**Kick-off: 15-inch heavy-lift FPV quadcopter**

The national civil-protection agency is tendering for a four-rotor aircraft that carries radios, medicine, water and rope ends to people cut off by floods or landslides. Its pilots fly from a live camera picture. We expect to build 1,000 a year under a framework contract.

What the agency needs:

- Payload of 1 to 8 kg, hung below in two of its own 20 mm webbing straps.
- Full thrust of at least 1.6 times the take-off weight at full load, for short climbs and gusts.
- 10 minutes of hover at full load on its existing packs: eight cells, 29.6 V nominal, 22 Ah, 3.5 kg, held with the same straps. Packs arrive with bare leads, so the plug is ours to specify.
- 15-inch (381 mm) propellers, and no more than 950 mm square with them turning, to suit the vehicles' launch trays.
- No more than 3.5 kg without pack and payload.
- It must work with the agency's analogue 5.8 GHz goggles and 915 MHz handsets, and report its position by satellite.
- The camera's view must adjust from level to at least 35 degrees up, because the aircraft leans forward at speed.
- Dry-weather use from -10 to 40 °C, off gravel and grass.
- A propeller must change in the field with one hand tool. A district workshop with hex keys and a soldering iron must be able to repair one crash-damaged corner without stripping the rest.

The tender ceiling is 1,600 euros per aircraft without pack, so factory cost should stay near 1,000.

We are a machining and moulding shop with our own board assembly line. We have no dust extraction for cutting carbon laminate, and no balancing machine, so any balancing is bench work by hand.

---

**What 8 kg asks of a rotor**

1. **Load cases.** Payload 8 kg, pack 3.5 kg and an aircraft of about 3.0 kg make 14.5 kg. Hover needs 14.5 × 9.81 / 4 = 36 N a rotor, and the 1.6 ratio needs 57 N. I design for 67 N. At full thrust each kilogram then weighs on its seat with 268 / 14.5 = 18.5 N, gravity included, so the payload pulls 8 × 18.5 = 148 N. Without payload, the pack pulls 3.5 × 268 / 6.5 = 144 N. Both seats are sized for 160 N.

2. **Rotor spacing.** The motors stand on a 650 mm diagonal, 460 mm apart. Neighbouring tips clear by 79 mm and the swept square is 460 + 381 = 841 mm. Using the whole 950 mm would put the motors 402 mm from the centre instead of 325. The same arms would then bend 2.25 times as far, for air gap we don't need.

3. **Direct drive at 480 rpm/V.** This winding gives 60 / (2π × 480) = 0.020 N m/A, so the controller's 80 A makes 1.6 N m. I estimate that the propeller takes this at 8,700 rpm and lifts 67 N. A 700 rpm/V winding would need 117 A for the same torque, with heavier controllers and leads. Hover takes 43 A, or 0.86 N m against a rated 0.9.

**A rotor that runs true without a balancing machine**

4. **Bell.** A 42 × 15 mm wound stator is bought. Around it turn 14 magnets with an air gap of 0.3 mm, in a steel ring of 50 mm outside and 45.6 mm bore. Half a pole's flux passes the ring's wall: 1.2 T × 8 × 15 / 2 over 2.2 × 21.5 mm is 1.5 T, which mild steel carries. The 7075 cap's bore and spigot are turned in one chucking, and the shaft is ground between centres. That leaves little for hand balancing with putty.

5. **Bearings and thrust path.** Two 696 bearings sit in the base, their centres 17.5 mm apart. The 5.99 mm shaft slides in their inner rings. An M3 screw, a washer and an O-ring under the lower bearing preload the pair and pass the lift on to the base. The bell therefore comes off with one key.

6. **Propellers.** Two moulds, one for each hand, each make 2,000 three-bladed propellers a year in PA6-GF30. The bore is reamed to 6 H7, and one M6 flanged lock nut clamps the hub on a serrated seat.

**Four arms that come out one at a time**

7. **Separate flat arms.** A one-piece X would save joints, but one crash would scrap all of it. A 20 × 1.5 mm aluminium tube has 2.5 times the stiffness at half the weight, but needs a clamp at the root and a mount at the motor. The price aim decides for a flat bar that takes motor and controller directly.

8. **Arm section.** The shank is 18 × 10 mm. At the outer bolt hole, 67 N × 257 mm on a net 17.8 × 10 mm gives 58 MPa, perhaps 125 at the hole's edge. 7075-T6 should bear this in fatigue, to be tested. The motor rises 67 × 249³ / (3 × 71,000 × 1,500) = 3.2 mm.

9. **Root joint.** The arms lie between a 4 mm lower deck and a 4 mm clamp plate, two M4 bolts each. Nuts pressed into the deck stay put, and each root is forked round a board-stack screw. With its two bolts out, an arm slides straight outward.

10. **Aluminium throughout.** Carbon laminate would save about half a kilogram, but we can't cut it and buying it in strains the price. The mass limit allows plate: 7075 for the arms, and 6061 for the other plates, since both decks take pressed-in nuts.

**Pack above, payload below**

11. **Straps.** The clamp plate has a tongue fore and aft, each with a pair of bevelled 23 × 4.5 mm slots. Two straps hang 94 mm apart, centred under the rotors. The pack lies on rubber pads on the 2 mm top deck.

12. **Bay height.** Eight 28 mm standoffs part the decks. The stack screws end 2 mm below the top deck, which I estimate sags 0.7 mm under 160 N. Held by standoffs 131 mm apart, it bends at about 160 × 131 / 8 / (46 × 2² / 6) = 85 MPa beside its windows, against a yield of 240 for 6061-T6.

**230 amps and where the heat goes**

13. **Battery plug.** Loaded hover draws about 86 A and full thrust 4 × 58 = 232 A. A 90 A plug leaves only 4 A of reserve in hover. I take a QS8 type, 110 A steady and 300 A for 10 s, and the flight controller eases the throttle after 10 s above 110 A. The plug sits in a fork open to the tail, so the deck comes off with the leads still soldered.

14. **Controllers on the arms.** Four controllers in the bay would heat each other. On the arms they lie in the propellers' wash, each clipped in a rubber cradle.

15. **Leads.** Two 8 AWG leads run along the lower deck's edges to the power board. From there two 12 AWG leads and a signal pair follow each arm under ties, and three 16 AWG leads reach the motor. Keyed plugs join the small looms.

**Seeing and being heard**

16. **Camera.** A bought 19 mm analogue camera pivots between two plates, and a curved slot allows 0 to 40 degrees.

17. **Radios.** The bought 5.8 GHz transmitter stands over a cooling window. One printed nylon tail mount holds its antenna, the 915 MHz dipole and the satellite module.

**Making**

- Arms, decks, clamp and camera plates: routed from plate and anodised. Flat outlines need no dedicated tooling.
- Standoffs, motor bases, caps, rings, shafts and washers: turned, with milling where needed.
- Propellers: injection moulded, then drilled and reamed.
- Cradles: moulded EPDM, with lips soft enough to strip off the steel.
- Pads: die-cut rubber and foam.
- Tail mount: PA12 powder, because its sloping seats would need slides in a mould.
- Boards: placed and reflowed on our line.
- Bought: stators, magnets, bearings, radios, camera, plugs and fasteners.

**Assembly and service**

1. Press the nuts into the lower deck and fit the stack screws, whose heads the clamp plate will cover.
2. Add arms, clamp plate and bolts.
3. Build and balance the motors; screw them on.
4. Solder the leads and capacitors to the controllers; glue on the cradles and press the boards in.
5. Stack the boards; fit radios, camera, standoffs and tail mount.
6. Solder the battery plug's leads while the bay is open, then fit the top deck, plug and pads.
7. Check the motors' directions. Fit the hand-balanced propellers last.

To change an arm, unsolder its leads at the controller, cut its ties and undo two bolts from below. The bay stays shut.

**Check against the brief**

- Payload 8 kg: strap seats sized for 160 N; lift to be tested. The 20 mm straps fit the 23 mm slots. Even all 160 N on one strap, 20 mm out from the inner bolts, gives 160 × 20 / (31 × 4² / 6) = 39 MPa.
- Thrust ratio 1.6: 268 / 142 = 1.9 by estimate, or 268 / 147 = 1.8 with 0.5 kg of legs, to be tested, and only for about 10 s at a time.
- Hover 10 min: 22 Ah × 0.8 / 86 A = 12 min by estimate, to be tested with the legs on. Their 0.5 kg raises the torque to 0.86 × 15 / 14.5 = 0.89 N m of the rated 0.9, so the motors' heat must be measured too.
- 950 mm square: met, 841 mm; the antennas stay inside it.
- 3.5 kg: 3.0 kg by estimate, leads included but not the legs; to be weighed with them. My own budget of 2.45 kg is missed, mostly through the aluminium frame.
- Pack: its two straps go round the top deck at waists 20 and 25 mm long; their hold is to be tested.
- Goggles, satellite position: met by the analogue 5.8 GHz transmitter and the satellite module; range to be tested.
- Handsets: not shown. The receiver is 915 MHz but speaks ELRS, so the agency must name its handsets' protocol, and the receiver must change if it differs; range to be tested.
- Camera 35 degrees: met, 0 to 40.
- -10 to 40 °C: to be tested. Each capacitor makes about 18² × 0.012 = 4 W, more than it sheds in still air, and the controllers also rely on the wash.
- Gravel and grass: missed, and to be tested once it has legs. Empty, it stands on its bolt heads with the propellers only about 50 mm above the ground, and loaded it stands on its payload. Blades that low throw stones and a round load can roll it over, so before release it must get wide-set legs that hold it clear of grass and payload, within the 0.5 kg left under the mass limit. Their height depends on the agency's tallest load, which it has yet to name; their spread and their joints to the frame must then be worked out for a landing at 15 kg with some sideways drift.
- Propeller with one tool: met, a 10 mm socket.
- One damaged corner alone: access met, tools missed. Besides hex keys and iron it takes a 10 mm socket, a cutter, new cable ties, thread locker and glue for the cradle. From the first delivery the spare is therefore a whole arm with motor and cradle fitted, its controller wired to the motor but not yet pressed in, since the signal pair is soldered on from below. It is boxed with the socket, cutter, ties, thread locker and a note to check the motor's direction before the propeller goes on, as two corners turn the other way; it will cost more than a bare arm.
- Cost: not costed. Flat aluminium plate, direct drive and bought modules serve it, but parts and shop hours at 1,000 a year must be added up against the 1,000 euros before release.

Other weak spots: the arms' first bending mode is near 35 Hz, which the rotors pass at about 2,100 rpm on run-up; the shake there must be measured and the flight controller's gyro filter set to suit before release. Boards and motors are open to rain. The main supply has no fuse or switch on board, so pulling the plug isolates it. A short could set the pack alight, so each pack's half of the plug is delivered with a bolt-down fuse and holder for the positive lead, close to the cells, and no pack may fly without it. I take 250 A, which 300 A exceeds only 1.2 times, and a voltage rating above the full pack's 33.6 V. The fuse must be tested to clear a short yet carry what the plug does, 110 A steadily and 300 A for 10 s, because a nearly empty pack gives more than 232 A for the same power, and a fuse that blows in flight drops the aircraft. The model still lacks the legs, and the pack's half of the plug with its fuse.

design.py (build123d, millimetres) builds the pieces and their assembly, and ends with product, the parts list, where each made piece names the folder of its shop programs. Its other words: bodies: what moves as one, the first standing still; joins: how the copies of a body hold; joints: a tree, each at 0 in the pose drawn; holds_by: the pair that keeps a setting, or hand, or load; stops: copies that meet at the end of a range; cables: drawn only; order: each copy with the way it comes from, and how far; show: about six seconds of the product at work; in_place: wound, tied or threaded where it sits; carries: the load of its use; yearly: how many are made in a year; spec: the ratings, loads, sizes and flows of such a product; drives: what moves each axis; tools: tool points with their payload; balances: it walks, flies, swims or balances. Part 1 of 2:

FILE: design.py
"""15-inch heavy-lift FPV quadcopter. The nose points to -x, the aircraft's left side to -y."""

import math

from build123d import *


# ---------------------------------------------------------------- sizes
# Standard fasteners
BUTTON_HEAD = {3: (5.7, 1.65, 2), 4: (7.6, 2.2, 2.5)}  # ISO 7380: diameter, height, key
CAP_HEAD_M2 = (3.8, 2, 1.5)  # ISO 4762
PRESS_NUT = {3: (6.3, 1.5, 4.2), 4: (7.9, 2, 5.4)}  # body diameter, body height, shank diameter
PRESS_NUT_SHANK = 0.9
NYLON_WASHER = (2.2, 5, 0.3)  # M2: bore, outside, thickness
CLEAR = {2: 2.2, 3: 3.2, 4: 4.2}  # close clearance holes

# Layout
WHEELBASE = 650
REACH = WHEELBASE / 2
ROTORS = {"front left": (225, -1, 4), "rear left": (315, 1, 178), "rear right": (45, -1, 178), "front right": (135, 1, 2)}  # arm's bearing, hand (1: anticlockwise), a blade's bearing
ARM_ANGLES = [angle for angle, _, _ in ROTORS.values()]
CLAMP_T, ARM_T, DECK_T, BAY_H, TOP_T = 4, 10, 4, 28, 2
CLAMP_Z = BUTTON_HEAD[4][1]  # it stands on the heads of the arm bolts
ARM_Z = CLAMP_Z + CLAMP_T
DECK_Z = ARM_Z + ARM_T
BAY_Z = DECK_Z + DECK_T
TOP_Z = BAY_Z + BAY_H
ROOF_Z = TOP_Z + TOP_T

# Arm: x runs out from the aircraft's centre
ARM_W, ROOT_W = 18, 22
WAIST = 30  # half the body's width between two arms
ROOT_X, ROOT_GAP = 10, 0.2  # the roots all but meet at the centre
FORK_W = 6.6  # clears the head of a stack screw, so that an arm pulls out by itself
BOLT_X = (38, 68)
LOBE_X = 76
SHANK_X = (100, 278)
PAD_W, PAD_NECK, GUARD_L, GUARD_W = 36, 31, 37, 8
MOTOR_PCD = 30  # 4215 motor foot: 4 x M4 on a 30 mm circle
SHAFT_HOLE = 10

# Decks: half outlines from nose to tail as (x, y, corner radius)
STACK = 30.5  # the 30.5 x 30.5 M3 board stack
STANDOFF_D, STANDOFF_THREAD = 6, 8
STANDOFF_AT = [(-169, 23), (-65.5, 23), (65.5, 23), (165, 19)]
LOWER_FRONT = [(-174, 27, 5), (-143, 26, 3), (-133, 36, 3), (-73, 36, 3), (-63, 27, 3)]
LOWER_REAR = [(72, 28, 20), (95, 25, 20), (125, 25, 60), (171, 24, 5)]
LOWER_FLANK = 27  # where the lobes over the arms leave the deck's sides
LOWER_WINDOW = [(-137, 4, 2), (-129, 12, 2), (-121, 4, 2)]
TOP_OUTLINE = [(-173, 17, 10), (-180, 31, 2.5), (-160, 31, 40), (-140, 30, 40), (-83, 30, 12), (-72, 34, 8), (-62, 34, 8), (-54, 30, 8), (-34, 30, 6), (-27, 34, 4), (20, 34, 4), (27, 30, 6), (52, 30, 8), (60, 34, 8), (69, 34, 8), (79, 30, 20), (101, 26.5, 30), (144, 26, 20), (153, 27.5, 20), (171, 26, 5), (172, 17, 3)]
VENTS = [(-59, 1), (0, -1), (79, 1), (122, 1)]  # where each pair of slanted windows starts, and which way it points
VENT_L, VENT_SLANT, VENT_Y, VENT_R = 15.5, 7, (4.5, 15.5), 1.6
CROSS_X, CROSS_L, CROSS_W, CROSS_ANGLE = 38.5, 32, 4, 36
ACTION_CAMERA_AT = (-129, 18)
TIE_HOLES_AT, TIE_HOLE = [(-116, 4), (-104.5, 4)], 3
COOLING_WINDOW, CENTRE_HOLE = 16, 10
TONGUE_X, TONGUE_W = 64, 40  # the clamp plate reaches fore and aft between the arms
STRAP_SLOT_AT, STRAP_SLOT, STRAP_BEVEL = (47, 12), (23, 4.5), 0.8  # a pair of slots in each tongue takes a 20 mm payload strap

# Battery pads: half outlines from the middle, y from the outer edge inward
PAD_T = 3
MID_PAD_AT, MID_PAD = (-3.5, 33.5), [(22, 0, 3), (24.5, -4, 3), (24.5, -10.5, 2), (12, -10.5, 4), (8, -12.5, 4)]
REAR_PAD_AT, REAR_PAD = (91.5, 24), [(19, 0, 5), (24.5, -6, 5), (24.5, -12, 3), (13, -12, 3), (9, -8, 3)]

# Camera and its plates
CAMERA_W, CAMERA_L, LENS_D, LENS_L, CAMERA_TAP = 19, 12, 14, 9, 4  # 19 mm micro camera
CAMERA_X, CAMERA_H, CAMERA_TILT, CAMERA_MOST = -161, 12.5, 15, 40
LOCK_R = 6  # a second screw below the pivot runs in a curved slot
SIDE_T, SIDE_X = 2, (-172, -141)
SIDE_Y = (CAMERA_W + SIDE_T) / 2
TAB_X, TAB_L, TAB_PLAY, RELIEF_R = -157, 13, 0.15, 1
TAB_SLOT = (TAB_L + 1.5, SIDE_T + 2 * TAB_PLAY)  # its round ends leave the tab's corners the same play
SIDE_WINDOW = [(-153, 6), (-145, 6), (-145, 22), (-149, 22)]

# Motor 4215
SHAFT_D = 6
BEARING_D, BEARING_W, INNER_RING_D, OUTER_RING_BORE = 15, 5, 8.9, 9.4  # 696
BEARING_Z = (3, 20.5)
BASE_H = BEARING_Z[1] + BEARING_W
FOOT_D, FOOT_T, SCALLOP_D, SCALLOP_AT = 39, 6, 15, 19
SHOULDER_D, BASE_BORE = 21, 13
STATOR_D, STATOR_H, STATOR_BORE, STATOR_Z, TEETH = 42, 15, 18, 9, 12
YOKE_D, TOOTH_W, SHOE_T, SLOT_OPENING = 25, 4.4, 1.2, 2.2
COIL_R, COIL_W, COIL_END = (13.2, 19.2), (6.6, 9.4), 2
POLES, AIR_GAP, MAGNET_ARC, MAGNET_PLAY = 14, 0.3, 21, 0.15  # arc and play a side in degrees
BELL_D, RING_BORE, RING_Z, RING_H = 50, 45.6, 5, 21.5  # the ring's wall carries the flux from magnet to magnet
RIM_Z = RING_Z + RING_H
SPIGOT_Z = STATOR_Z + STATOR_H
COMB_Z, COMB_D = SPIGOT_Z - 2.5, RING_BORE - 0.1  # teeth under the spigot lead the flux ring on and space the magnets
SPIGOT_BORE, RIM_H, RIM_BEVEL = 43, 1.3, 1.3
HUB_Z, HUB_FLAT_D, SEAT_Z, SEAT_D, SEAT_H = 31.5, 12, 37.5, 17, 1
SERRATIONS, SERRATION_DEPTH = 20, 0.4  # V grooves in the seat key the propeller's hub
SPOKES, SPOKE_W, WINDOW_R, WINDOW_CORNER = 5, 7, (11.5, 21), 2.2
COLLAR_D, SHAFT_Z, SHAFT_TOP, THREAD_Z = 8.5, 2.2, 62.5, 47.5
SHAFT_TAP, SHAFT_END, CENTRE_D, CENTRE_DEPTH = 7, 0.7, 2, 3
WASHER_D, WASHER_T, ORING_CORD = 8.8, 1.2, 1  # the O-ring is no seal: squeezed a fifth, it preloads the inner rings, which slide on the shaft
JOURNAL_D, PRESS_SEAT_D, BEARING_SEAT_D, SPIGOT_D, TUBE_D = SHAFT_D - 0.01, SHAFT_D + 0.03, BEARING_D - 0.015, RING_BORE + 0.06, STATOR_BORE - 0.05  # g6, press, N7, press, bonded
GLUE_LINE, LEAD_IN = 0.02, 0.3

# Propeller 15 x 7 x 3: z from the hub's underside
PROP_D, BLADES, PROP_BORE = 381, 3, SHAFT_D  # reamed H7, on the ground seat of an M6 motor shaft
PROP_HUB_D, PROP_HUB_H, PROP_HUB_R, PROP_PARTING, PROP_DRAFT = 20, 13, 0.8, 6.5, 1
CORE_D, CORE_PCD, CORE_DEPTH = 3.4, 12.6, 10  # the hub is cored out from below
EDGE_LAND, CAMBER = 0.8, 0.035
BLADE = [  # radius, leading edge (y, z), trailing edge (y, z), thickness
    (6, (7.2, 8.6), (-7.2, 4.2), 4.8), (18, (10.2, 9.9), (-9.2, 2.9), 4.8), (31, (13.1, 11.2), (-10.9, 1.2), 4.8),
    (45, (15.7, 12), (-12.6, -0.3), 4.8), (60, (17.7, 12.3), (-13.8, -0.9), 4.7), (76, (18.7, 12.1), (-14, -0.6), 4.5),
    (95, (18.2, 11.5), (-13, 0.8), 4.1), (115, (16.5, 10.5), (-11.5, 2.6), 3.6), (135, (14.3, 9.6), (-9.6, 4.2), 3),
    (155, (11.7, 8.9), (-7.7, 5.5), 2.4), (172, (8.9, 8.5), (-6.4, 6.4), 1.9), (184, (6.9, 8.2), (-5.5, 6.9), 1.5),
    (PROP_D / 2, (3.6, 7.9), (-5, 7.1), 1.2)]
NUT_AF, NUT_H, NUT_FLANGE, NUT_HEX_H = 10, 9, 14.2, 5.7  # M6 flanged lock nut, DIN 6926

# Speed controller: x along the arm from the board's middle
ESC_X, ESC_Z, ESC_L, ESC_W, BOARD_T, BOARD_R = 239, 4, 50, 25, 1.6, 2
ESC_TOP = ESC_Z + BOARD_T
ESC_PAD_Y, ESC_FEED_X, ESC_PHASE_X = 8.3, -20, 20.7
ESC_FEED_SLOT, ESC_PHASE_SLOT = (5.6, 2.6), (4.6, 2.1)  # the leads are soldered into plated slots
ESC_SIGNAL_X, SIGNAL_PITCH, SIGNAL_HOLE = -23.8, 1.6, 0.7
CAP_D, CAP_L, CAP_H, CAP_END = 10, 20, 9.2, -27  # 470 uF 50 V: its axis above the arm, its sealed end
CAP_PITCH, CAP_LEG_D, CAP_HOLE, CAP_HOLE_X = 5, 0.8, 1, -22
CRADLE_FLOOR, CRADLE_PLAY, SADDLE_L, SADDLE_BEVEL = 1.2, 0.1, 5.5, 0.8  # a rubber cradle under board, capacitor and leads
CAP_REST, SIGNAL_GROOVE = (15, 6), 2
CLIP_X, CLIP_L, CLIP_WALL, CLIP_LEDGE, CLIP_LIP, CLIP_HEAD = 12, 5, 1.4, 0.8, 0.6, 1.4
TIE_W, TIE_T, TIE_HEAD = 2.5, 1, (4.7, 3.6, 5)
LEAD_TIE_X, CAP_TIE_X, PHASE_TIE_X = (90, 186), 210.5, 267
BATTERY_LEAD, POWER_LEAD, PHASE_LEAD, SIGNAL_LEAD, LOOM, COAX = 6.3, 4.4, 3, 1.6, 1.2, 1.8  # 8, 12 and 16 AWG silicone; pair; ribbon; RG178
POWER_Y, FEED_TIP, PHASE_TIP = 2.7, 3.6, 2.8  # the tips are the stripped ends in their solder

# Board stack
PDB_W, PDB_T, PDB_R = 58, 2, 3
FEED_AT, FEED_HOLE, SIGNAL_AT = (31, 4.2), 3.3, 37  # along and across each arm's line
BATTERY_PAD_AT, BATTERY_SLOT = (22, 5.5), (9, 4.4)
FC_W, FC_R, FC_HOLE = 39, 4, 4
SPACERS, SPACER_D, GROMMET_LIP, SQUEEZED_LIP = (5, 8), 6, 1.5, 1.25
PDB_Z = BAY_Z + PRESS_NUT[3][1] + SPACERS[0]
FC_Z = PDB_Z + PDB_T + SPACERS[1] + SQUEEZED_LIP
SOCKET_L, SOCKET_H, SOCKET_DEPTH, PLUG_OUT = 4.3, 2.9, 3, 2.2  # JST SH, 1 mm pitch
SOCKET_INSET, PLUG_GRIP = 0.6, 0.04
USB_W, USB_H, USB_L = 8.9, 3.2, 7.3  # USB-C receptacle
# Ways, the bearing it faces, and how far it stands to the left. The 5 V plugs are too wide for the 12 V sockets.
FC_SOCKETS = {"camera": (4, 180, -7.3), "video": (4, 90, 0), "receiver": (5, 0, -5), "satellite": (5, 0, 5)}
LOOM_SOCKET = (10, 180, 4.5)

# Radios and battery plug
VTX_X, VTX_W, VTX_H, VTX_HOLES, VTX_SPACER, VTX_FINS = 108, 30, 12, 25.5, 3, 7
RECEIVER, RECEIVER_AT = (18, 11, 4), (141, 0)
FOAM_W, FOAM_T, FOAM_R = 8, 2, 1
INLET_X, INLET_FLANGE, INLET_EAR, INLET_SCREW_Y, INLET_SINK = 153, (20, 44, 3.5), (9, 8), 18, 1.7
INLET_BODY, INLET_WALL, INLET_PLAY = (13.5, 25.5, 12), 1, 0.2
INLET_PIN_D, INLET_PITCH, INLET_CUP = 8, 12, (9, 7)  # QS8 contacts and their sleeved solder cups
BATTERY_TIE_X, BATTERY_LEAD_Y = (100, 116), 20.5  # the leads are tied to the lower deck, clear of the transmitter's heat sink

# Tail mount: from the middle between the rear standoffs' feet
TAIL_X, TAIL_Y = STANDOFF_AT[-1]
SLEEVE_D, SLEEVE_PLAY, TAIL_WALL = 10.5, 0.5, 2.5
RIBS, RIB_D, RIB_L, RIB_CRUSH, RIB_INSET = 3, 1.2, 4, 0.15, 4  # short ribs at both ends of each sleeve are crushed on its standoff by a thumb's push
TAIL_SIDE = [(0, 6), (0, 25.6), (3, 25.6), (29, 12.4), (30.5, 9), (28, 2.4), (10, 3)]
TAIL_PLAN = [(0, 21.5), (12, 17), (30.5, 14.5)]
SMA_AT, ANTENNA_LEAN = (16, 0, 19), 27
SMA_D, SMA_PITCH, SMA_AF, SMA_L, SMA_HEX, SMA_TAIL = 6.35, 0.706, 8, 11, 2, 5  # SMA bulkhead jack, 1/4-36
SMA_PLUG_Z, SMA_PLUG_H = 4.5, 9.5
SMA_BOSS, SMA_PLAY = 13, 0.3  # a hexagon pocket under the shelf keeps the jack from turning
ANTENNA_L, STEM_D, RADOME_D, RADOME_H = 157, 4, 30, 17
TRAY_AT, TRAY_SLOPE, TRAY_W, TRAY_H = (42.2, 0, 6.8), 17, 29, 9
GPS_W, GPS_H, PATCH_W, PATCH_H = 26, 7, 23, 3.5
DIPOLE_AT, DIPOLE_L, DIPOLE_BODY, DIPOLE_WIRE, DIPOLE_END = (17, 0, 0.5), 150, (4, 36), 1.6, (3, 18)
EYE_D, EYE_Y = 8, (12.5, 17)
EYE_PLAY, EYE_SLIT, BEAD_GRIP = 0.4, 1.8, 0.5  # the dipole's lead passes the slit; a bead in each eye bites its soft sleeve

UP = (Align.CENTER, Align.CENTER, Align.MIN)
DOWN = (Align.CENTER, Align.CENTER, Align.MAX)


# ---------------------------------------------------------------- helpers
def turned(x, y, angle):
    """The point x, y turned about the origin."""
    return tuple(Vector(x, y).rotate(Axis.Z, angle))[:2]


def both_sides(points):
    return [(x, side * y) for x, y in points for side in (-1, 1)]


def square(side):
    return [turned(side / math.sqrt(2), 0, angle) for angle in ARM_ANGLES]


def outline(corners):
    """A face through (x, y, corner radius)."""
    with BuildSketch() as sketch:
        with BuildLine():
            FilletPolyline([c[:2] for c in corners], radius=[c[2] for c in corners], close=True)
        make_face()
    face = sketch.face()
    return Sketch([face if face.normal_at().Z > 0 else -face])


def about_x(half):
    return half + [(x, -y, r) for x, y, r in reversed(half)]


def about_y(half):
    return half + [(-x, y, r) for x, y, r in reversed(half)]


def revolved(points):
    """A solid of revolution about z through (diameter, z)."""
    with BuildPart() as solid:
        with BuildSketch(Plane.XZ):
            Polygon(*[(d / 2, z) for d, z in points], align=None)
        revolve(axis=Axis.Z)
    return solid.part


def lobe(angle):
    """The corners of a plate's lobe over one arm's root, clockwise."""
    return [(*turned(LOBE_X, side * ROOT_W / 2, angle), 7) for side in (1, -1)]


ROOT_OFFSET = ROOT_W / math.sqrt(2)  # where a root's side crosses the aircraft's axes
BOLTS = [turned(x, 0, angle) for angle in ARM_ANGLES for x in BOLT_X]
STANDOFFS = both_sides(STANDOFF_AT)
MOTOR_HOLES = square(MOTOR_PCD / math.sqrt(2))
VTX_SCREWS = [(VTX_X + x, y) for x, y in square(VTX_HOLES)]
TAB_SLOTS = both_sides([(TAB_X, SIDE_Y)])
CAMERA_HOLES = [(0, side * CAMERA_W / 2, z) for side in (-1, 1) for z in (0, -LOCK_R)]
INLET_SCREWS = both_sides([(INLET_X, INLET_SCREW_Y)])
STRAP_SLOTS = both_sides([(end * STRAP_SLOT_AT[0], STRAP_SLOT_AT[1]) for end in (-1, 1)])
BATTERY_TIE_Y = BATTERY_LEAD_Y - (BATTERY_LEAD + TIE_T) / 2  # where a tie goes down through the deck


# ---------------------------------------------------------------- frame
def make_arm():
    corner, ear = WAIST / math.sqrt(2), MOTOR_HOLES[2][0]
    half = [(ROOT_X, ROOT_X - ROOT_GAP, 1), (corner + ROOT_GAP / 2, corner - ROOT_GAP / 2, 1), (2 * corner - ROOT_W / 2, ROOT_W / 2, 8),
            (LOBE_X, ROOT_W / 2, 60), (SHANK_X[0], ARM_W / 2, 60), (SHANK_X[1], ARM_W / 2, 120),
            (REACH - ear, PAD_W / 2, 4), (REACH, PAD_NECK / 2, 12), (REACH + ear, PAD_W / 2, 4), (REACH + GUARD_L, GUARD_W / 2, 2)]
    with BuildPart() as arm:
        with BuildSketch() as plan:
            add(outline(about_x(half)))
            SlotCenterToCenter(STACK * math.sqrt(2), FORK_W, mode=Mode.SUBTRACT)
            fillet([v for v in plan.vertices() if abs(abs(v.Y) - FORK_W / 2) < 0.01 and v.X < ROOT_X + 0.01], 1)
        extrude(amount=ARM_T)
        with Locations(*[(x, 0) for x in BOLT_X], *[(REACH + x, y) for x, y in MOTOR_HOLES]):
            Hole(CLEAR[4] / 2)
        with Locations((REACH, 0)):
            Hole(SHAFT_HOLE / 2)
    return arm.part


def make_clamp_plate():
    crotch = WAIST - ROOT_OFFSET
    half = [(crotch, WAIST, 8), *lobe(45), (TONGUE_W / 2 + ROOT_OFFSET, TONGUE_W / 2, 3), (TONGUE_X, TONGUE_W / 2, 8)]
    with BuildPart() as plate:
        with BuildSketch():
            add(outline(about_x([(-x, y, r) for x, y, r in reversed(half)] + half)))
            with Locations(*STRAP_SLOTS):
                SlotOverall(*STRAP_SLOT, mode=Mode.SUBTRACT)
        extrude(amount=CLAMP_T)
        chamfer(plate.faces().sort_by(Axis.Z)[-1].inner_wires().edges(), STRAP_BEVEL)
        with Locations(*BOLTS):
            Hole(CLEAR[4] / 2)
        with Locations(*square(STACK)):
            Hole(CLEAR[4] / 2)  # a key reaches the stack screws here
        Hole(CENTRE_HOLE / 2)
    return plate.part


def make_lower_deck():
    crotch, flank = WAIST - ROOT_OFFSET, LOWER_FLANK + ROOT_OFFSET
    half = [*LOWER_FRONT, (-flank, LOWER_FLANK, 3), *lobe(135), (-crotch, WAIST, 8), (crotch, WAIST, 8), *lobe(45), (flank, LOWER_FLANK, 3), *LOWER_REAR]
    with BuildPart() as deck:
        with BuildSketch():
            add(outline(about_x(half)))
            add(outline(about_x(LOWER_WINDOW)), mode=Mode.SUBTRACT)
            with Locations((VTX_X, 0)):
                RectangleRounded(COOLING_WINDOW, COOLING_WINDOW, 3, mode=Mode.SUBTRACT)
            with Locations(*TAB_SLOTS):
                SlotOverall(*TAB_SLOT, mode=Mode.SUBTRACT)
        extrude(amount=DECK_T)
        for places, d in ((BOLTS, PRESS_NUT[4][2]), (square(STACK), PRESS_NUT[3][2]), (STANDOFFS, CLEAR[3]), (VTX_SCREWS, CLEAR[2]), ([(0, 0)], CENTRE_HOLE),
                          (both_sides([(x, BATTERY_TIE_Y) for x in BATTERY_TIE_X]), TIE_HOLE)):
            with Locations(*places):
                Hole(d / 2)
    return deck.part


def make_top_deck():
    # The battery plug sits in a fork that is open to the tail, so that the deck comes off with the leads left soldered
    fork_x, fork_y = INLET_X - INLET_BODY[0] / 2 - INLET_PLAY, INLET_BODY[1] / 2 + INLET_PLAY
    with BuildPart() as deck:
        with BuildSketch():
            add(outline(about_x([*TOP_OUTLINE, (TAIL_X + STANDOFF_D / 2, fork_y, 3), (fork_x, fork_y, 2)])))
            for x, way in VENTS:
                for side in (-1, 1):
                    corners = [(0, VENT_Y[0]), (VENT_L, VENT_Y[0]), (VENT_L + VENT_SLANT, VENT_Y[1]), (VENT_SLANT, VENT_Y[1])]
                    add(outline([(x + way * u, side * y, VENT_R) for u, y in corners]), mode=Mode.SUBTRACT)
            with Locations((CROSS_X, 0)):
                for side in (-1, 1):
                    SlotOverall(CROSS_L, CROSS_W, rotation=side * CROSS_ANGLE, mode=Mode.SUBTRACT)
            with Locations(*TAB_SLOTS):
                SlotOverall(*TAB_SLOT, mode=Mode.SUBTRACT)
        extrude(amount=TOP_T)
        for places, d in ((STANDOFFS + both_sides([ACTION_CAMERA_AT]), CLEAR[3]), (both_sides(TIE_HOLES_AT), TIE_HOLE), (INLET_SCREWS, PRESS_NUT[3][2])):
            with Locations(*places):
                Hole(d / 2)
    return deck.part


def make_camera_plate():
    """Lies flat: x as in the aircraft, y up from the lower deck."""
    with BuildPart() as plate:
        with BuildSketch():
            with Locations((sum(SIDE_X) / 2, BAY_H / 2)):
                RectangleRounded(SIDE_X[1] - SIDE_X[0], BAY_H, 2)
            with Locations((TAB_X, -DECK_T + TAB_PLAY)):
                Rectangle(TAB_L, DECK_T + BAY_H + TOP_T - 2 * TAB_PLAY, align=(Align.CENTER, Align.MIN))
            with Locations((TAB_X, BAY_H / 2)), GridLocations(TAB_L + 2 * RELIEF_R, BAY_H, 2, 2):
                Circle(RELIEF_R, mode=Mode.SUBTRACT)  # reliefs let the shoulders seat
            add(outline([(x, y, 1.2) for x, y in SIDE_WINDOW]), mode=Mode.SUBTRACT)
            with BuildLine(mode=Mode.PRIVATE):
                travel = CenterArc((CAMERA_X, CAMERA_H), LOCK_R, -90, -CAMERA_MOST)
            SlotArc(travel, CLEAR[2], mode=Mode.SUBTRACT)
        extrude(amount=SIDE_T)
        with Locations((CAMERA_X, CAMERA_H)):
            Hole(CLEAR[2] / 2)
    return plate.part


def make_standoff():
    with BuildPart() as post:
        Cylinder(STANDOFF_D / 2, BAY_H, align=UP)
        chamfer(post.edges().filter_by(GeomType.CIRCLE), LEAD_IN)
        Cylinder(3 / 2, STANDOFF_THREAD, align=UP, mode=Mode.SUBTRACT)
        with Locations((0, 0, BAY_H)):
            Cylinder(3 / 2, STANDOFF_THREAD, align=DOWN, mode=Mode.SUBTRACT)
        Cylinder(2.5 / 2, BAY_H, align=UP, mode=Mode.SUBTRACT)
    return post.part


def battery_pad(half):
    with BuildPart() as pad:
        extrude(outline(about_y(half)), amount=PAD_T)
    return pad.part


def make_middle_pad():
    return battery_pad(MID_PAD)


def make_rear_pad():
    return battery_pad(REAR_PAD)


def make_foam_pad():
    with BuildPart() as pad:
        with BuildSketch():
            RectangleRounded(RECEIVER[0], FOAM_W, FOAM_R)
        extrude(amount=FOAM_T)
    return pad.part


def make_controller_cradle():
    """Lies on the arm and insulates it. Four clips hold the board by its edges, and the ties press capacitor and leads on the two saddles."""
    end, side = ESC_L / 2 + CRADLE_PLAY, ESC_W / 2 + CRADLE_PLAY
    ledge, lip, back, top = ESC_W / 2 - CLIP_LEDGE, ESC_W / 2 - CLIP_LIP, side + CLIP_WALL, ESC_TOP + CLIP_HEAD
    saddle = [(end, 0), (end + SADDLE_L, 0), (end + SADDLE_L, ESC_TOP - SADDLE_BEVEL), (end + SADDLE_L - SADDLE_BEVEL, ESC_TOP), (end, ESC_TOP)]
    clip = [(0, 0), (back, 0), (back, top), (side, top), (lip, ESC_TOP + CLIP_HEAD / 3), (lip, ESC_TOP), (side, ESC_TOP), (side, ESC_Z), (ledge, ESC_Z), (ledge, CRADLE_FLOOR), (0, CRADLE_FLOOR)]
    with BuildPart() as cradle:
        Box(2 * end, ARM_W, CRADLE_FLOOR, align=UP)
        with BuildSketch(Plane.XZ):
            Polygon(*saddle, align=None)
            mirror(about=Plane.YZ)
        extrude(amount=ARM_W / 2, both=True)
        with BuildSketch(Plane.YZ.offset(-CLIP_X), Plane.YZ.offset(CLIP_X)):
            Polygon(*clip, align=None)
            mirror(about=Plane.YZ)
        extrude(amount=CLIP_L / 2, both=True)
        with Locations((-end, 0)):
            Box(*CAP_REST, ESC_TOP, align=(Align.MAX, Align.CENTER, Align.MIN))
        with BuildSketch(Plane.YZ.offset(-end)), Locations((0, CAP_H)):
            Circle(CAP_D / 2)
            Rectangle(SIGNAL_GROOVE, 2 * (CAP_H - ESC_Z + SIGNAL_LEAD))
        extrude(amount=-CAP_REST[0], mode=Mode.SUBTRACT)
    return cradle.part


SHELF = Location(SMA_AT, (0, ANTENNA_LEAN, 0))
TRAY = Location(TRAY_AT, (0, TRAY_SLOPE, 0))


def make_tail_mount():
    plan = lambda inset: [(x, y - inset) for x, y in TAIL_PLAN] + [(x, inset - y) for x, y in reversed(TAIL_PLAN)]
    with BuildPart() as hollow:
        with BuildSketch(Plane.XY.offset(-BAY_H)):
            Polygon(*reversed(plan(TAIL_WALL)), align=None)
        extrude(amount=2 * BAY_H)
        split(bisect_by=Plane(SHELF).offset(-TAIL_WALL), keep=Keep.BOTTOM)
    with BuildPart() as mount:
        with BuildSketch(Plane.XZ):
            Polygon(*reversed(TAIL_SIDE), align=None)
        extrude(amount=TAIL_Y + SLEEVE_D, both=True)
        with BuildSketch():
            Polygon(*reversed(plan(0)), align=None)
        extrude(amount=BAY_H, mode=Mode.INTERSECT)
        add(hollow.part, mode=Mode.SUBTRACT)
        with BuildSketch(Plane(TRAY)):
            RectangleRounded(TRAY_W, TRAY_W, 2)
        extrude(amount=-TRAY_H)
        with BuildSketch(Plane(TRAY).offset(-GPS_H)):
            RectangleRounded(GPS_W + 0.4, GPS_W + 0.4, 1)
        extrude(amount=2 * GPS_H, mode=Mode.SUBTRACT)
        with Locations(TRAY * Pos(-GPS_W / 2, 0, -GPS_H)):
            Box(2 * TAIL_WALL, 12, 4, align=UP, mode=Mode.SUBTRACT)  # way for the module's lead
        with BuildSketch(Plane(SHELF).offset(-TAIL_WALL)):
            Circle(SMA_BOSS / 2)
            RegularPolygon((SMA_AF + SMA_PLAY) / 2, 6, major_radius=False, mode=Mode.SUBTRACT)
        extrude(amount=-SMA_HEX)
        with Locations(SHELF):
            Cylinder((SMA_D + SMA_PLAY) / 2, 3 * TAIL_WALL, mode=Mode.SUBTRACT)
        with Locations(*[(DIPOLE_AT[0], side * sum(EYE_Y) / 2, DIPOLE_AT[2]) for side in (-1, 1)]):
            Cylinder(EYE_D / 2, EYE_Y[1] - EYE_Y[0], rotation=(90, 0, 0))
        bore, bead, middle = DIPOLE_BODY[0] + EYE_PLAY, DIPOLE_BODY[0] - BEAD_GRIP, sum(EYE_Y) / 2
        half = [(bore, middle - 1.5), (bead, middle - 0.3), (bead, middle + 0.3), (bore, middle + 1.5), (bore, TAIL_Y), (0, TAIL_Y)]
        with Locations(Location(DIPOLE_AT, (90, 0, 0))):
            add(revolved([(d, -y) for d, y in reversed(half)] + half), mode=Mode.SUBTRACT)
            Box(EYE_D, EYE_SLIT, 2 * TAIL_Y, align=(Align.MAX, Align.CENTER, Align.CENTER), mode=Mode.SUBTRACT)
        with Locations((0, -TAIL_Y), (0, TAIL_Y)):
            Cylinder(SLEEVE_D / 2, BAY_H, align=UP)
            Cylinder((STANDOFF_D + SLEEVE_PLAY) / 2, BAY_H, align=UP, mode=Mode.SUBTRACT)
            Cone(STANDOFF_D / 2 + 0.75, STANDOFF_D / 2, 0.75, align=UP, mode=Mode.SUBTRACT)
            with Locations((0, 0, RIB_INSET), (0, 0, BAY_H - RIB_INSET)), PolarLocations((STANDOFF_D + RIB_D) / 2 - RIB_CRUSH, RIBS):
                add(revolved([(0, -RIB_L / 2), (RIB_D, 0), (0, RIB_L / 2)]))
    return mount.part


# ---------------------------------------------------------------- motor
def make_motor_base():
    c, tube, seat = LEAD_IN, TUBE_D, BEARING_SEAT_D
    with BuildPart() as base:
        add(revolved([(seat + 2 * c, 0), (FOOT_D - 2 * c, 0), (FOOT_D, c), (FOOT_D, FOOT_T - c), (FOOT_D - 2 * c, FOOT_T), (SHOULDER_D, FOOT_T),
                      (SHOULDER_D, STATOR_Z), (tube, STATOR_Z), (tube, BASE_H - c), (tube - 2 * c, BASE_H),
                      (seat + 2 * c, BASE_H), (seat, BASE_H - c), (seat, BEARING_Z[1]), (BASE_BORE, BEARING_Z[1]),
                      (BASE_BORE, BEARING_Z[0] + BEARING_W), (seat, BEARING_Z[0] + BEARING_W), (seat, c)]))  # seats for two 696 bearings
        with PolarLocations(SCALLOP_AT, 4):
            Cylinder(SCALLOP_D / 2, FOOT_T, align=UP, mode=Mode.SUBTRACT)  # air comes in here, and the leads go out
        with Locations(*MOTOR_HOLES):
            Cylinder(4 / 2, FOOT_T, align=UP, mode=Mode.SUBTRACT)
    return base.part


def make_stator():
    with BuildPart() as stator:
        with BuildSketch():
            Circle(STATOR_D / 2)
            Circle(STATOR_D / 2 - SHOE_T, mode=Mode.SUBTRACT)
            with PolarLocations(STATOR_D / 2, TEETH, 180 / TEETH):
                Rectangle(4 * SHOE_T, SLOT_OPENING, mode=Mode.SUBTRACT)
            with PolarLocations(0, TEETH):
                Rectangle((STATOR_D - SHOE_T) / 2, TOOTH_W, align=(Align.MIN, Align.CENTER))
            Circle(YOKE_D / 2)
            Circle(STATOR_BORE / 2, mode=Mode.SUBTRACT)
        extrude(amount=STATOR_H)
    return stator.part


def make_windings():
    with BuildPart() as coil:
        for r, w in zip(COIL_R, COIL_W):
            with BuildSketch(Plane.YZ.offset(r)), Locations((0, STATOR_H / 2)):
                RectangleRounded(w, STATOR_H + 2 * COIL_END, COIL_END)
        loft()
        Box(STATOR_D, TOOTH_W, STATOR_H, align=UP, mode=Mode.SUBTRACT)
    with BuildPart() as windings:
        with PolarLocations(0, TEETH):
            add(coil.part)
        with BuildSketch(Plane.XY.offset(-0.5)):  # the wires that cross over from coil to coil
            Circle(COIL_R[0] + 0.8)
            Circle(COIL_R[0] - 0.8, mode=Mode.SUBTRACT)
        extrude(amount=-1.2)
    return windings.part


def make_magnet():
    with BuildPart() as magnet:
        with BuildSketch(Plane.XZ), Locations((STATOR_D / 2 + AIR_GAP, 0)):
            Rectangle((RING_BORE - STATOR_D) / 2 - AIR_GAP - GLUE_LINE, STATOR_H, align=(Align.MIN, Align.MIN))
        revolve(axis=Axis.Z, revolution_arc=MAGNET_ARC)
    return magnet.part


def make_flux_ring():
    with BuildPart() as ring:
        Cylinder(BELL_D / 2, RING_H, align=UP)
        Hole(RING_BORE / 2)
        chamfer(ring.edges().filter_by(GeomType.CIRCLE), LEAD_IN)
    return ring.part


CAP_OUTSIDE = [(BELL_D, RIM_Z), (BELL_D, RIM_Z + RIM_H), (BELL_D - 2 * RIM_BEVEL, RIM_Z + RIM_H + RIM_BEVEL), (SEAT_D + 2 * SEAT_H, SEAT_Z - SEAT_H), (SEAT_D, SEAT_Z)]


def cap_windows():
    with BuildSketch() as windows:
        Circle(WINDOW_R[1])
        Circle(WINDOW_R[0], mode=Mode.SUBTRACT)
        with PolarLocations(0, SPOKES):
            Rectangle(BELL_D, SPOKE_W, align=(Align.MIN, Align.CENTER), mode=Mode.SUBTRACT)
        fillet(windows.vertices(), WINDOW_CORNER)
    return windows.sketch


CAP_SPIGOT = [(COMB_D, COMB_Z + LEAD_IN), (COMB_D, SPIGOT_Z), (SPIGOT_D, SPIGOT_Z + LEAD_IN), (SPIGOT_D, RIM_Z)]
POCKET_EDGES = (-MAGNET_PLAY, MAGNET_ARC + MAGNET_PLAY)


def make_bell_cap():
    c = LEAD_IN
    with BuildPart() as cap:
        add(revolved([(SHAFT_D, HUB_Z), (HUB_FLAT_D, HUB_Z), (SPIGOT_BORE, RIM_Z + c), (SPIGOT_BORE, COMB_Z), (COMB_D - 2 * c, COMB_Z), *CAP_SPIGOT, *CAP_OUTSIDE, (SHAFT_D, SEAT_Z)]))
        with BuildSketch(Plane.XY.offset(SPIGOT_Z)), PolarLocations(0, POLES):  # a pocket for each magnet's upper end
            Polygon(*[turned(STATOR_D / 2, 0, angle) for angle in reversed(POCKET_EDGES)], *[turned(BELL_D / 2, 0, angle) for angle in POCKET_EDGES], align=None)
        extrude(amount=COMB_Z - SPIGOT_Z, mode=Mode.SUBTRACT)
        extrude(cap_windows(), amount=SEAT_Z, mode=Mode.SUBTRACT)
        with PolarLocations(0, SERRATIONS // 2, angular_range=180), Locations((0, 0, SEAT_Z + SERRATION_DEPTH)):
            Box(SEAT_D + 4 * SEAT_H, *[2 * math.sqrt(2) * SERRATION_DEPTH] * 2, rotation=(45, 0, 0), mode=Mode.SUBTRACT)
    return cap.part


def make_motor_shaft():
    c, journal, seat = LEAD_IN, JOURNAL_D, PRESS_SEAT_D
    with BuildPart() as shaft:
        add(revolved([(0, SHAFT_Z), (journal - 2 * c, SHAFT_Z), (journal, SHAFT_Z + c), (journal, BASE_H), (COLLAR_D, BASE_H), (COLLAR_D, HUB_Z),
                      (seat, HUB_Z), (seat, SEAT_Z - 1), (journal, SEAT_Z), (journal, THREAD_Z), (SHAFT_D, THREAD_Z),
                      (SHAFT_D, SHAFT_TOP - SHAFT_END), (SHAFT_D - 2 * SHAFT_END, SHAFT_TOP), (0, SHAFT_TOP)]))
        with Locations((0, 0, SHAFT_Z)):
            Cylinder(3 / 2, SHAFT_TAP, align=UP, mode=Mode.SUBTRACT)
            Cylinder(2.5 / 2, SHAFT_TAP + 2, align=UP, mode=Mode.SUBTRACT)
        with Locations((0, 0, SHAFT_TOP)):
            Hole(CENTRE_D / 2, CENTRE_DEPTH)
    return shaft.part


def make_shaft_washer():
    with BuildPart() as washer:
        Cylinder(WASHER_D / 2, WASHER_T, align=UP)
        Hole(CLEAR[3] / 2)
    return washer.part


def ring(bore, outside, height):
    with BuildPart() as part:
        Cylinder(outside / 2, height, align=UP)
        Hole(bore / 2)
    return part.part


def make_inner_ring():
    return ring(SHAFT_D, INNER_RING_D, BEARING_W)


def make_outer_ring():
    with BuildPart() as outer:
        add(ring(OUTER_RING_BORE, BEARING_D, BEARING_W))
        chamfer(outer.edges().filter_by(GeomType.CIRCLE).group_by(SortBy.RADIUS)[-1], 0.3)
    return outer.part


def make_o_ring():
    with BuildPart() as o_ring:
        Torus((SHAFT_D + ORING_CORD) / 2, ORING_CORD / 2)
    return o_ring.part


# ---------------------------------------------------------------- propellers
def airfoil(row, hand, side):
    """Bezier poles of a blade section's upper face (side 1), mean line (0) or lower face (-1), from the leading edge."""
    r, (y0, z0), (y1, z1), thickness = row
    swell, arch = thickness - EDGE_LAND, CAMBER * abs(y1 - y0)
    poles = [(0, 0, 0), (0.03, 0.62, 0.25), (0.35, 0.68, 2.2), (1, 0, 0)]  # share of the chord, of the swell and of the arch
    return [Vector(r, hand * (y0 + s * (y1 - y0)), z0 + s * (z1 - z0) + a * arch + side * (EDGE_LAND / 2 + t * swell)) for s, t, a in poles]


def propeller(hand, drilled=True):
    sections = []
    for row in BLADE:
        upper, lower = airfoil(row, hand, 1), airfoil(row, hand, -1)
        with BuildLine() as section:
            Bezier(*upper)
            Line(upper[-1], lower[-1])
            Bezier(*reversed(lower))
            Line(lower[0], upper[0])
        sections.append(Face(section.wire()))
    with BuildPart() as blade:
        loft(sections)
    lean = 2 * math.tan(math.radians(PROP_DRAFT))
    with BuildPart() as prop:
        add(revolved([(0, 0), (PROP_HUB_D - lean * PROP_PARTING, 0), (PROP_HUB_D, PROP_PARTING), (PROP_HUB_D - lean * (PROP_HUB_H - PROP_PARTING), PROP_HUB_H), (0, PROP_HUB_H)]))
        fillet(prop.edges().group_by(Axis.Z)[-1], PROP_HUB_R)
        with PolarLocations(0, BLADES):
            add(blade.part)
        with PolarLocations(CORE_PCD / 2, 2 * BLADES, 30):
            Cone(CORE_D / 2, (CORE_D - lean * CORE_DEPTH) / 2, CORE_DEPTH, align=UP, mode=Mode.SUBTRACT)
        if drilled:
            Hole(PROP_BORE / 2)
    return prop.part


def make_propeller_cw():
    return propeller(-1)


def make_propeller_ccw():
    return propeller(1)


def make_propeller_nut():
    with BuildPart() as nut:
        with BuildSketch():
            RegularPolygon(NUT_AF / 2, 6, major_radius=False)
        extrude(amount=NUT_HEX_H)
        add(revolved([(0, 0), (NUT_FLANGE, 0), (NUT_FLANGE, 1.1), (NUT_AF - 0.4, 2.1), (NUT_AF - 0.4, NUT_H - 0.8), (NUT_AF - 2, NUT_H), (0, NUT_H)]))
        Hole(SHAFT_D / 2)
    return nut.part


# ---------------------------------------------------------------- boards
FEED_HOLES = [turned(FEED_AT[0], side * FEED_AT[1], angle) for angle in ARM_ANGLES for side in (-1, 1)]
SIGNAL_HOLES = [turned(SIGNAL_AT, side * SIGNAL_PITCH / 2, angle) for angle in ARM_ANGLES for side in (-1, 1)]


def make_speed_controller():
    with BuildPart() as board:
        with BuildSketch():
            RectangleRounded(ESC_L, ESC_W, BOARD_R)
            with Locations(*both_sides([(ESC_FEED_X, ESC_PAD_Y)])):
                SlotOverall(*ESC_FEED_SLOT, mode=Mode.SUBTRACT)
            with Locations((ESC_PHASE_X, 0)), GridLocations(0, ESC_PAD_Y, 1, 3):
                SlotOverall(*ESC_PHASE_SLOT, mode=Mode.SUBTRACT)
        extrude(amount=BOARD_T)
        with Locations(*both_sides([(ESC_SIGNAL_X, SIGNAL_PITCH / 2)])):
            Hole(SIGNAL_HOLE / 2)
        with Locations(*both_sides([(CAP_HOLE_X, CAP_PITCH / 2)])):
            Hole(CAP_HOLE / 2)
    return board.part


def make_power_board():
    with BuildPart() as board:
        with BuildSketch():
            RectangleRounded(PDB_W, PDB_W, PDB_R)
            with Locations(*both_sides([BATTERY_PAD_AT])):
                SlotOverall(*BATTERY_SLOT, mode=Mode.SUBTRACT)
        extrude(amount=PDB_T)
        with Locations(*square(STACK)):
            Hole(CLEAR[3] / 2)
        with Locations(*FEED_HOLES):
            Hole(FEED_HOLE / 2)
        with Locations(*SIGNAL_HOLES):
            Hole(SIGNAL_HOLE / 2)
    return board.part


def make_flight_controller():
    with BuildPart() as board:
        with BuildSketch():
            RectangleRounded(FC_W, FC_W, FC_R)
        extrude(amount=BOARD_T)
        with Locations(*square(STACK)):
            Hole(FC_HOLE / 2)
    return board.part


def make_capacitor():
    """In the speed controller's coordinates, its legs bent down into the board."""
    axis = CAP_H - ESC_Z
    with BuildPart() as capacitor:
        with BuildSketch(Plane.YZ.offset(CAP_END)), Locations((0, axis)):
            Circle(CAP_D / 2)
        extrude(amount=-CAP_L)
        fillet(capacitor.edges().filter_by(GeomType.CIRCLE), 0.6)
        for y in (-CAP_PITCH / 2, CAP_PITCH / 2):
            with BuildLine():
                FilletPolyline((CAP_END, y, axis), (CAP_HOLE_X, y, axis), (CAP_HOLE_X, y, 0), radius=1.5)
            with BuildSketch(Plane.YZ.offset(CAP_END)), Locations((y, axis)):
                Circle(CAP_LEG_D / 2)
            sweep()
    return capacitor.part


def socket(ways):
    """JST SH side-entry socket: its mouth at x = 0 faces +x. The low, off-centre opening keys the plug."""
    with BuildPart() as part:
        Box(SOCKET_L, ways + 2, SOCKET_H, align=(Align.MAX, Align.CENTER, Align.MIN))
        with Locations((0, 0, 0.4)):
            Box(SOCKET_DEPTH, ways + 0.8, 1.7, align=(Align.MAX, Align.CENTER, Align.MIN), mode=Mode.SUBTRACT)
    return part.part


def plug(ways):
    with BuildPart() as part:
        with Locations((0, 0, 0.4)):
            Box(SOCKET_DEPTH, ways + 0.8 + PLUG_GRIP, 1.7, align=(Align.MAX, Align.CENTER, Align.MIN))
            chamfer(part.edges().filter_by(Axis.Z).group_by(Axis.X)[0], LEAD_IN)
            Box(PLUG_OUT, ways + 1.8, SOCKET_H - 0.4, align=(Align.MIN, Align.CENTER, Align.MIN))
    return part.part


def make_socket_4():
    return socket(4)


def make_socket_5():
    return socket(5)


def make_socket_10():
    return socket(10)


def make_plug_4():
    return plug(4)


def make_plug_5():
    return plug(5)


def make_plug_10():
    return plug(10)


def make_usb_socket():
    with BuildPart() as usb:
        with BuildSketch(Plane.YZ), Locations((0, USB_H / 2)):
            RectangleRounded(USB_W, USB_H, 1.3)
        extrude(amount=-USB_L)
        with BuildSketch(Plane.YZ), Locations((0, USB_H / 2)):
            RectangleRounded(8.34, 2.56, 1.1)
            Rectangle(6.7, 0.7, mode=Mode.SUBTRACT)
        extrude(amount=-6.2, mode=Mode.SUBTRACT)
    return usb.part


def make_grommet():
    with BuildPart() as grommet:
        add(revolved([(3, -GROMMET_LIP), (SPACER_D, -GROMMET_LIP), (SPACER_D, 0), (FC_HOLE, 0), (FC_HOLE, BOARD_T), (SPACER_D, BOARD_T), (SPACER_D, BOARD_T + GROMMET_LIP), (3, BOARD_T + GROMMET_LIP)]))
    return grommet.part


# ---------------------------------------------------------------- camera, radios, battery plug
def make_camera():
    """Looks along -x; the origin lies on its pivot."""
    with BuildPart() as camera:
        Box(CAMERA_L, CAMERA_W, CAMERA_W)
        fillet(camera.edges().filter_by(Axis.X), 1.5)
        with BuildSketch(Plane.YZ.offset(-CAMERA_L / 2)):
            Circle(LENS_D / 2)
        extrude(amount=-LENS_L)
        chamfer(camera.edges().group_by(Axis.X)[0], 0.8)
        with Locations((-CAMERA_L / 2 - LENS_L, 0, 0)):
            Cylinder(LENS_D / 2 - 2, 1.6, rotation=(0, 90, 0), mode=Mode.SUBTRACT)
        with Locations(*CAMERA_HOLES):
            Cylinder(2 / 2, 2 * CAMERA_TAP, rotation=(90, 0, 0), mode=Mode.SUBTRACT)
    return camera.part


def make_video_transmitter():
    with BuildPart() as unit:
        with BuildSketch():
            RectangleRounded(VTX_W, VTX_W, 2.5)
        extrude(amount=VTX_H)
        with Locations((0, 0, VTX_H)), GridLocations(3.2, 0, VTX_FINS, 1):
            Box(1.8, VTX_W, VTX_H / 2, align=DOWN, mode=Mode.SUBTRACT)
        with Locations(*square(VTX_HOLES)):
            Cylinder(2 / 2, 4.5, align=UP, mode=Mode.SUBTRACT)
    return unit.part


def make_receiver():
    with BuildPart() as unit:
        Box(*RECEIVER, align=UP)
        fillet(unit.edges().filter_by(Axis.X), 1)
    return unit.part


def make_dipole():
    with BuildPart() as dipole:
        Cylinder(DIPOLE_BODY[0] / 2, DIPOLE_BODY[1])
        chamfer(dipole.edges().filter_by(GeomType.CIRCLE), 0.6)
        Cylinder(DIPOLE_WIRE / 2, DIPOLE_L)
        with Locations(*[(0, 0, side * (DIPOLE_L - DIPOLE_END[1]) / 2) for side in (-1, 1)]):
            Cylinder(DIPOLE_END[0] / 2, DIPOLE_END[1])
    return dipole.part


def make_satellite_module():
    with BuildPart() as unit:
        with BuildSketch():
            RectangleRounded(GPS_W, GPS_W, 1)
        extrude(amount=GPS_H)
        with Locations((0, 0, GPS_H)):
            Box(PATCH_W, PATCH_W, PATCH_H - 0.5, align=DOWN, mode=Mode.SUBTRACT)
    return unit.part


def make_patch_antenna():
    with BuildPart() as patch:
        Box(PATCH_W, PATCH_W, PATCH_H, align=UP)
        with Locations((1.5, 0, PATCH_H)):
            Cylinder(1, 0.4, align=UP)  # the feed pin
    return patch.part


def hexagon(across, height):
    with BuildPart() as part:
        with BuildSketch():
            RegularPolygon(across / 2, 6, major_radius=False)
        extrude(amount=height)
    return part.part


def make_sma_jack():
    with BuildPart() as jack:
        Cylinder(SMA_D / 2, SMA_L, align=UP)
        with Locations((0, 0, -SMA_HEX)):
            add(hexagon(SMA_AF, SMA_HEX))
            Cylinder(1.6, SMA_TAIL, align=DOWN)
    return jack.part


def make_sma_nut():
    with BuildPart() as nut:
        add(hexagon(SMA_AF, SMA_HEX))
        Hole(SMA_D / 2)
    return nut.part


def make_sma_plug():
    with BuildPart() as nut:
        add(hexagon(SMA_AF, SMA_PLUG_H - 2.5))
        Cylinder(SMA_AF / 2 - 0.3, SMA_PLUG_H, align=UP)
        Cylinder(SMA_D / 2, SMA_L - TAIL_WALL - SMA_PLUG_Z, align=UP, mode=Mode.SUBTRACT)
    return nut.part


def make_video_antenna():
    foot, head = SMA_PLUG_Z + SMA_PLUG_H, ANTENNA_L - RADOME_H
    with BuildPart() as antenna:
        with Locations((0, 0, head)):
            Cylinder(RADOME_D / 2, RADOME_H, align=UP)
        fillet(antenna.edges().group_by(Axis.Z)[-1], 6)
        fillet(antenna.edges().group_by(Axis.Z)[0], 3)
        add(revolved([(0, foot), (6, foot), (STEM_D + 0.8, foot + 14), (STEM_D, foot + 15), (STEM_D, head - 10), (6, head - 8), (7, head), (0, head)]))
    return antenna.part

def make_battery_plug():
    """Panel plug, its flange on z = 0. Two bevelled corners key it."""
    (w, length, t), (body_w, body_l, depth), (ear_w, ear_l) = INLET_FLANGE, INLET_BODY, INLET_EAR
    with BuildPart() as housing:
        extrude(outline(about_x(about_y([(-w / 2, length / 2 - ear_l, 2), (-ear_w / 2, length / 2, 2)]))), amount=t)
        with BuildSketch():
            RectangleRounded(body_w, body_l, 2)
        extrude(amount=-depth)
        with BuildSketch(Plane.XY.offset(t)) as mouth:
            Rectangle(body_w - 2 * INLET_WALL, body_l - 2 * INLET_WALL)
            chamfer(mouth.vertices().group_by(Axis.Y)[0], 2.5)
        extrude(amount=1.5 - t - depth, mode=Mode.SUBTRACT)
        with Locations(*[(0, y, t) for _, y in INLET_SCREWS]):
            CounterBoreHole(CLEAR[3] / 2, 3, INLET_SINK)
        with Locations(*both_sides([(0, INLET_PITCH / 2)])):
            Hole(INLET_PIN_D / 2)
    return housing.part


def make_plug_pin():
    with BuildPart() as pin:
        Cylinder(INLET_PIN_D / 2, INLET_BODY[2] + 2, align=UP)
        fillet(pin.edges().group_by(Axis.Z)[-1], 1)
        Cylinder(INLET_CUP[0] / 2, INLET_CUP[1], align=DOWN)  # solder cup
    return pin.part


# ---------------------------------------------------------------- fasteners
def screw(d, length):
    """Button head, or cap head in M2; the head bears on z = 0."""
    across, height, key = BUTTON_HEAD.get(d, CAP_HEAD_M2)
    with BuildPart() as part:
        with BuildSketch(Plane.XZ):
            with BuildLine():
                Polyline((0.2 * across, height), (0, height), (0, -length), (0.38 * d, -length), (d / 2, 0.12 * d - length), (d / 2, 0), (across / 2, 0), (across / 2, 0.15 * height))
                if d in BUTTON_HEAD:
                    RadiusArc((across / 2, 0.15 * height), (0.2 * across, height), -0.6 * across)
                else:
                    Polyline((across / 2, 0.15 * height), (across / 2, height), (0.2 * across, height))
            make_face()
        revolve(axis=Axis.Z)
        with BuildSketch(Plane.XY.offset(height)):
            RegularPolygon(key / 2, 6, major_radius=False)
        extrude(amount=-0.6 * height, mode=Mode.SUBTRACT)
    return part.part


def press_nut(d):
    across, height, shank = PRESS_NUT[d]
    with BuildPart() as nut:
        Cylinder(across / 2, height, align=UP)
        Cylinder(shank / 2, PRESS_NUT_SHANK, align=DOWN)
        Hole(d / 2)
    return nut.part


def make_stack_nut():
    with BuildPart() as nut:
        add(hexagon(5.5, 2.4))
        Cylinder(2.6, 4, align=UP)
        Hole(3 / 2)
    return nut.part


def make_high_spacer():
    """Threaded, so that it clamps the power board and the grommets carry only the flight controller."""
    with BuildPart() as spacer:
        add(hexagon(5.5, SPACERS[1]))
        Hole(3 / 2)
    return spacer.part


def cable_tie(circles, head):
    """Drawn tight round these (y, z, radius), anticlockwise; head: where its ratchet sits."""
    with BuildPart() as tie:
        for more, mode in ((TIE_T, Mode.ADD), (0, Mode.SUBTRACT)):
            with BuildSketch(Plane.YZ):
                with BuildLine():
                    runs = []
                    for (y0, z0, r0), (y1, z1, r1) in zip(circles, circles[1:] + circles[:1]):
                        out = Vector(1, 0).rotate(Axis.Z, math.degrees(math.atan2(z1 - z0, y1 - y0) - math.acos((r0 - r1) / math.hypot(y1 - y0, z1 - z0))))
                        runs.append(Line(Vector(y0, z0) + out * (r0 + more), Vector(y1, z1) + out * (r1 + more)))
                    for run, following in zip(runs, runs[1:] + runs[:1]):
                        if (run @ 1 - following @ 0).length > 1e-6:
                            TangentArc(run @ 1, following @ 0, tangent=run % 1)
                make_face()
            extrude(amount=TIE_W / 2, both=True, mode=mode)
        with Locations(head):
            Box(*TIE_HEAD, align=(Align.CENTER, Align.MIN, Align.MIN))
    return tie.part


def arm_tie(bundle):
    """Round the arm and the (y, z, diameter) that lie on it; z from the arm's top face."""
    narrow = all(y + d / 2 < ARM_W / 2 for y, _, d in bundle)  # then the strap bends over the arm's top edges too
    half = [(ARM_W / 2, -ARM_T, 0), *[(ARM_W / 2, 0, 0)] * narrow, *[(y, z, d / 2) for y, z, d in bundle]]
    return cable_tie(half + [(-y, z, r) for y, z, r in reversed(half) if y], Pos(0, ARM_W / 2 + TIE_T / 2, -ARM_T - TIE_T))


def make_lead_tie():
    return arm_tie([(POWER_Y, POWER_LEAD / 2, POWER_LEAD + 0.3)])


def make_capacitor_tie():
    return arm_tie([(ESC_PAD_Y, ESC_TOP + POWER_LEAD / 2, POWER_LEAD), (0, CAP_H, CAP_D)])


def make_phase_tie():
    return arm_tie([(ESC_PAD_Y, ESC_TOP + PHASE_LEAD / 2, PHASE_LEAD)])


def make_battery_tie():
    """Round one battery lead and the lower deck's edge; z from the deck's top face."""
    inner, edge = BATTERY_TIE_Y + TIE_T / 2, LOWER_REAR[1][1]
    return cable_tie([(inner, -DECK_T, 0), (edge, -DECK_T, 0), (edge, 0, 0), (BATTERY_LEAD_Y, BATTERY_LEAD / 2, BATTERY_LEAD / 2)], Location((0, inner, -DECK_T - TIE_T / 2), (-90, 0, 0)))


# ---------------------------------------------------------------- places
FLIP = Rot(180, 0, 0)
ARMS = [Rot(0, 0, angle) * Pos(0, 0, DECK_Z) for angle in ARM_ANGLES]  # on each arm's top face
MOTORS = [arm * Pos(REACH, 0, 0) for arm in ARMS]
BELLS = [motor * Rot(0, 0, blade - angle) for motor, (angle, _, blade) in zip(MOTORS, ROTORS.values())]
ESCS = [arm * Pos(ESC_X, 0, ESC_Z) for arm in ARMS]
TIE_SIDES = [Rot(0, 0, 0 if hand < 0 else 180) for _, hand, _ in ROTORS.values()]  # the heads face the aircraft's flanks
CAMERA = Location((CAMERA_X, 0, BAY_Z + CAMERA_H), (0, CAMERA_TILT, 0))
CAMERA_SEATS = [CAMERA * Location((x, y, z), (-math.copysign(90, y), 0, 0)) * Pos(0, 0, SIDE_T) for x, y, z in CAMERA_HOLES]
TAIL = Pos(TAIL_X, 0, BAY_Z)
SOCKET = lambda board_w, z, bearing, left: Rot(0, 0, bearing) * Pos(board_w / 2 - SOCKET_INSET, left, z)
SOCKETS_4, SOCKETS_5 = ([SOCKET(FC_W, FC_Z + BOARD_T, *place) for ways, *place in FC_SOCKETS.values() if ways == n] for n in (4, 5))
SOCKETS_10 = [SOCKET(w, z, *LOOM_SOCKET[1:]) for w, z in ((PDB_W, PDB_Z + PDB_T), (FC_W, FC_Z + BOARD_T))]
VTX_Z = BAY_Z + VTX_SPACER

if __name__ == "__main__":
    arm, standoff, camera_plate = make_arm(), make_standoff(), make_camera_plate()
    middle_pad, rear_pad = make_middle_pad(), make_rear_pad()
    base, stator, windings, inner, outer = make_motor_base(), make_stator(), make_windings(), make_inner_ring(), make_outer_ring()
    cap, flux_ring, magnet, shaft, washer, o_ring = make_bell_cap(), make_flux_ring(), make_magnet(), make_motor_shaft(), make_shaft_washer(), make_o_ring()
    clockwise, anticlockwise, propeller_nut = make_propeller_cw(), make_propeller_ccw(), make_propeller_nut()
    cradle, controller, capacitor = make_controller_cradle(), make_speed_controller(), make_capacitor()
    lead_tie, capacitor_tie, phase_tie, battery_tie = make_lead_tie(), make_capacitor_tie(), make_phase_tie(), make_battery_tie()
    socket_4, socket_5, socket_10 = make_socket_4(), make_socket_5(), make_socket_10()
    plug_4, plug_5, plug_10 = make_plug_4(), make_plug_5(), make_plug_10()
    grommet, stack_nut, plug_pin = make_grommet(), make_stack_nut(), make_plug_pin()
    low_spacer, high_spacer, vtx_spacer = ring(CLEAR[3], SPACER_D, SPACERS[0]), make_high_spacer(), ring(CLEAR[2], 4, VTX_SPACER)
    camera_washer = ring(*NYLON_WASHER)
    m2x5, m2x10, m3x6, m3x8, m3x10, m3x30, m4x16, m4x22 = (screw(*size) for size in ((2, 5), (2, 10), (3, 6), (3, 8), (3, 10), (3, 30), (4, 16), (4, 22)))
    nut_m3, nut_m4 = press_nut(3), press_nut(4)
    assembly = Compound(children=[
        Pos(0, 0, DECK_Z) * make_lower_deck(),  # Lower deck-1
        Pos(0, 0, CLAMP_Z) * make_clamp_plate(),  # Clamp plate-1
        *[at * Pos(0, 0, -ARM_T) * arm for at in ARMS],  # Arm
        *[Pos(x, y, BAY_Z) * nut_m4 for x, y in BOLTS],  # Press nut M4
        *[Pos(x, y, CLAMP_Z) * FLIP * m4x22 for x, y in BOLTS],  # Arm bolt
        *[Pos(x, y, BAY_Z) * standoff for x, y in STANDOFFS],  # Standoff
        *[Pos(x, y, DECK_Z) * FLIP * m3x10 for x, y in STANDOFFS],  # Lower deck screw
        Pos(0, 0, TOP_Z) * make_top_deck(),  # Top deck-1
        *[Pos(x, y, ROOF_Z) * m3x8 for x, y in STANDOFFS],  # Top deck screw
        *[Pos(MID_PAD_AT[0], 0, ROOF_Z) * Rot(0, 0, turn) * Pos(0, MID_PAD_AT[1], 0) * middle_pad for turn in (0, 180)],  # Middle pad
        *[Pos(REAR_PAD_AT[0], 0, ROOF_Z) * Rot(0, 0, turn) * Pos(0, REAR_PAD_AT[1], 0) * rear_pad for turn in (0, 180)],  # Rear pad
        *[Pos(0, y + SIDE_T / 2, BAY_Z) * Rot(90, 0, 0) * camera_plate for _, y in TAB_SLOTS],  # Camera plate
        CAMERA * make_camera(),  # Camera-1
        *[at * camera_washer for at in CAMERA_SEATS],  # Camera washer
        *[at * Pos(0, 0, NYLON_WASHER[2]) * m2x5 for at in CAMERA_SEATS],  # Camera screw

        *[at * base for at in MOTORS],  # Motor base
        *[at * Pos(x, y, -ARM_T) * FLIP * m4x16 for at in MOTORS for x, y in MOTOR_HOLES],  # Motor screw
        *[at * Pos(0, 0, STATOR_Z) * stator for at in MOTORS],  # Stator
        *[at * Pos(0, 0, STATOR_Z) * windings for at in MOTORS],  # Windings
        *[at * Pos(0, 0, z) * outer for at in MOTORS for z in BEARING_Z],  # Bearing outer ring
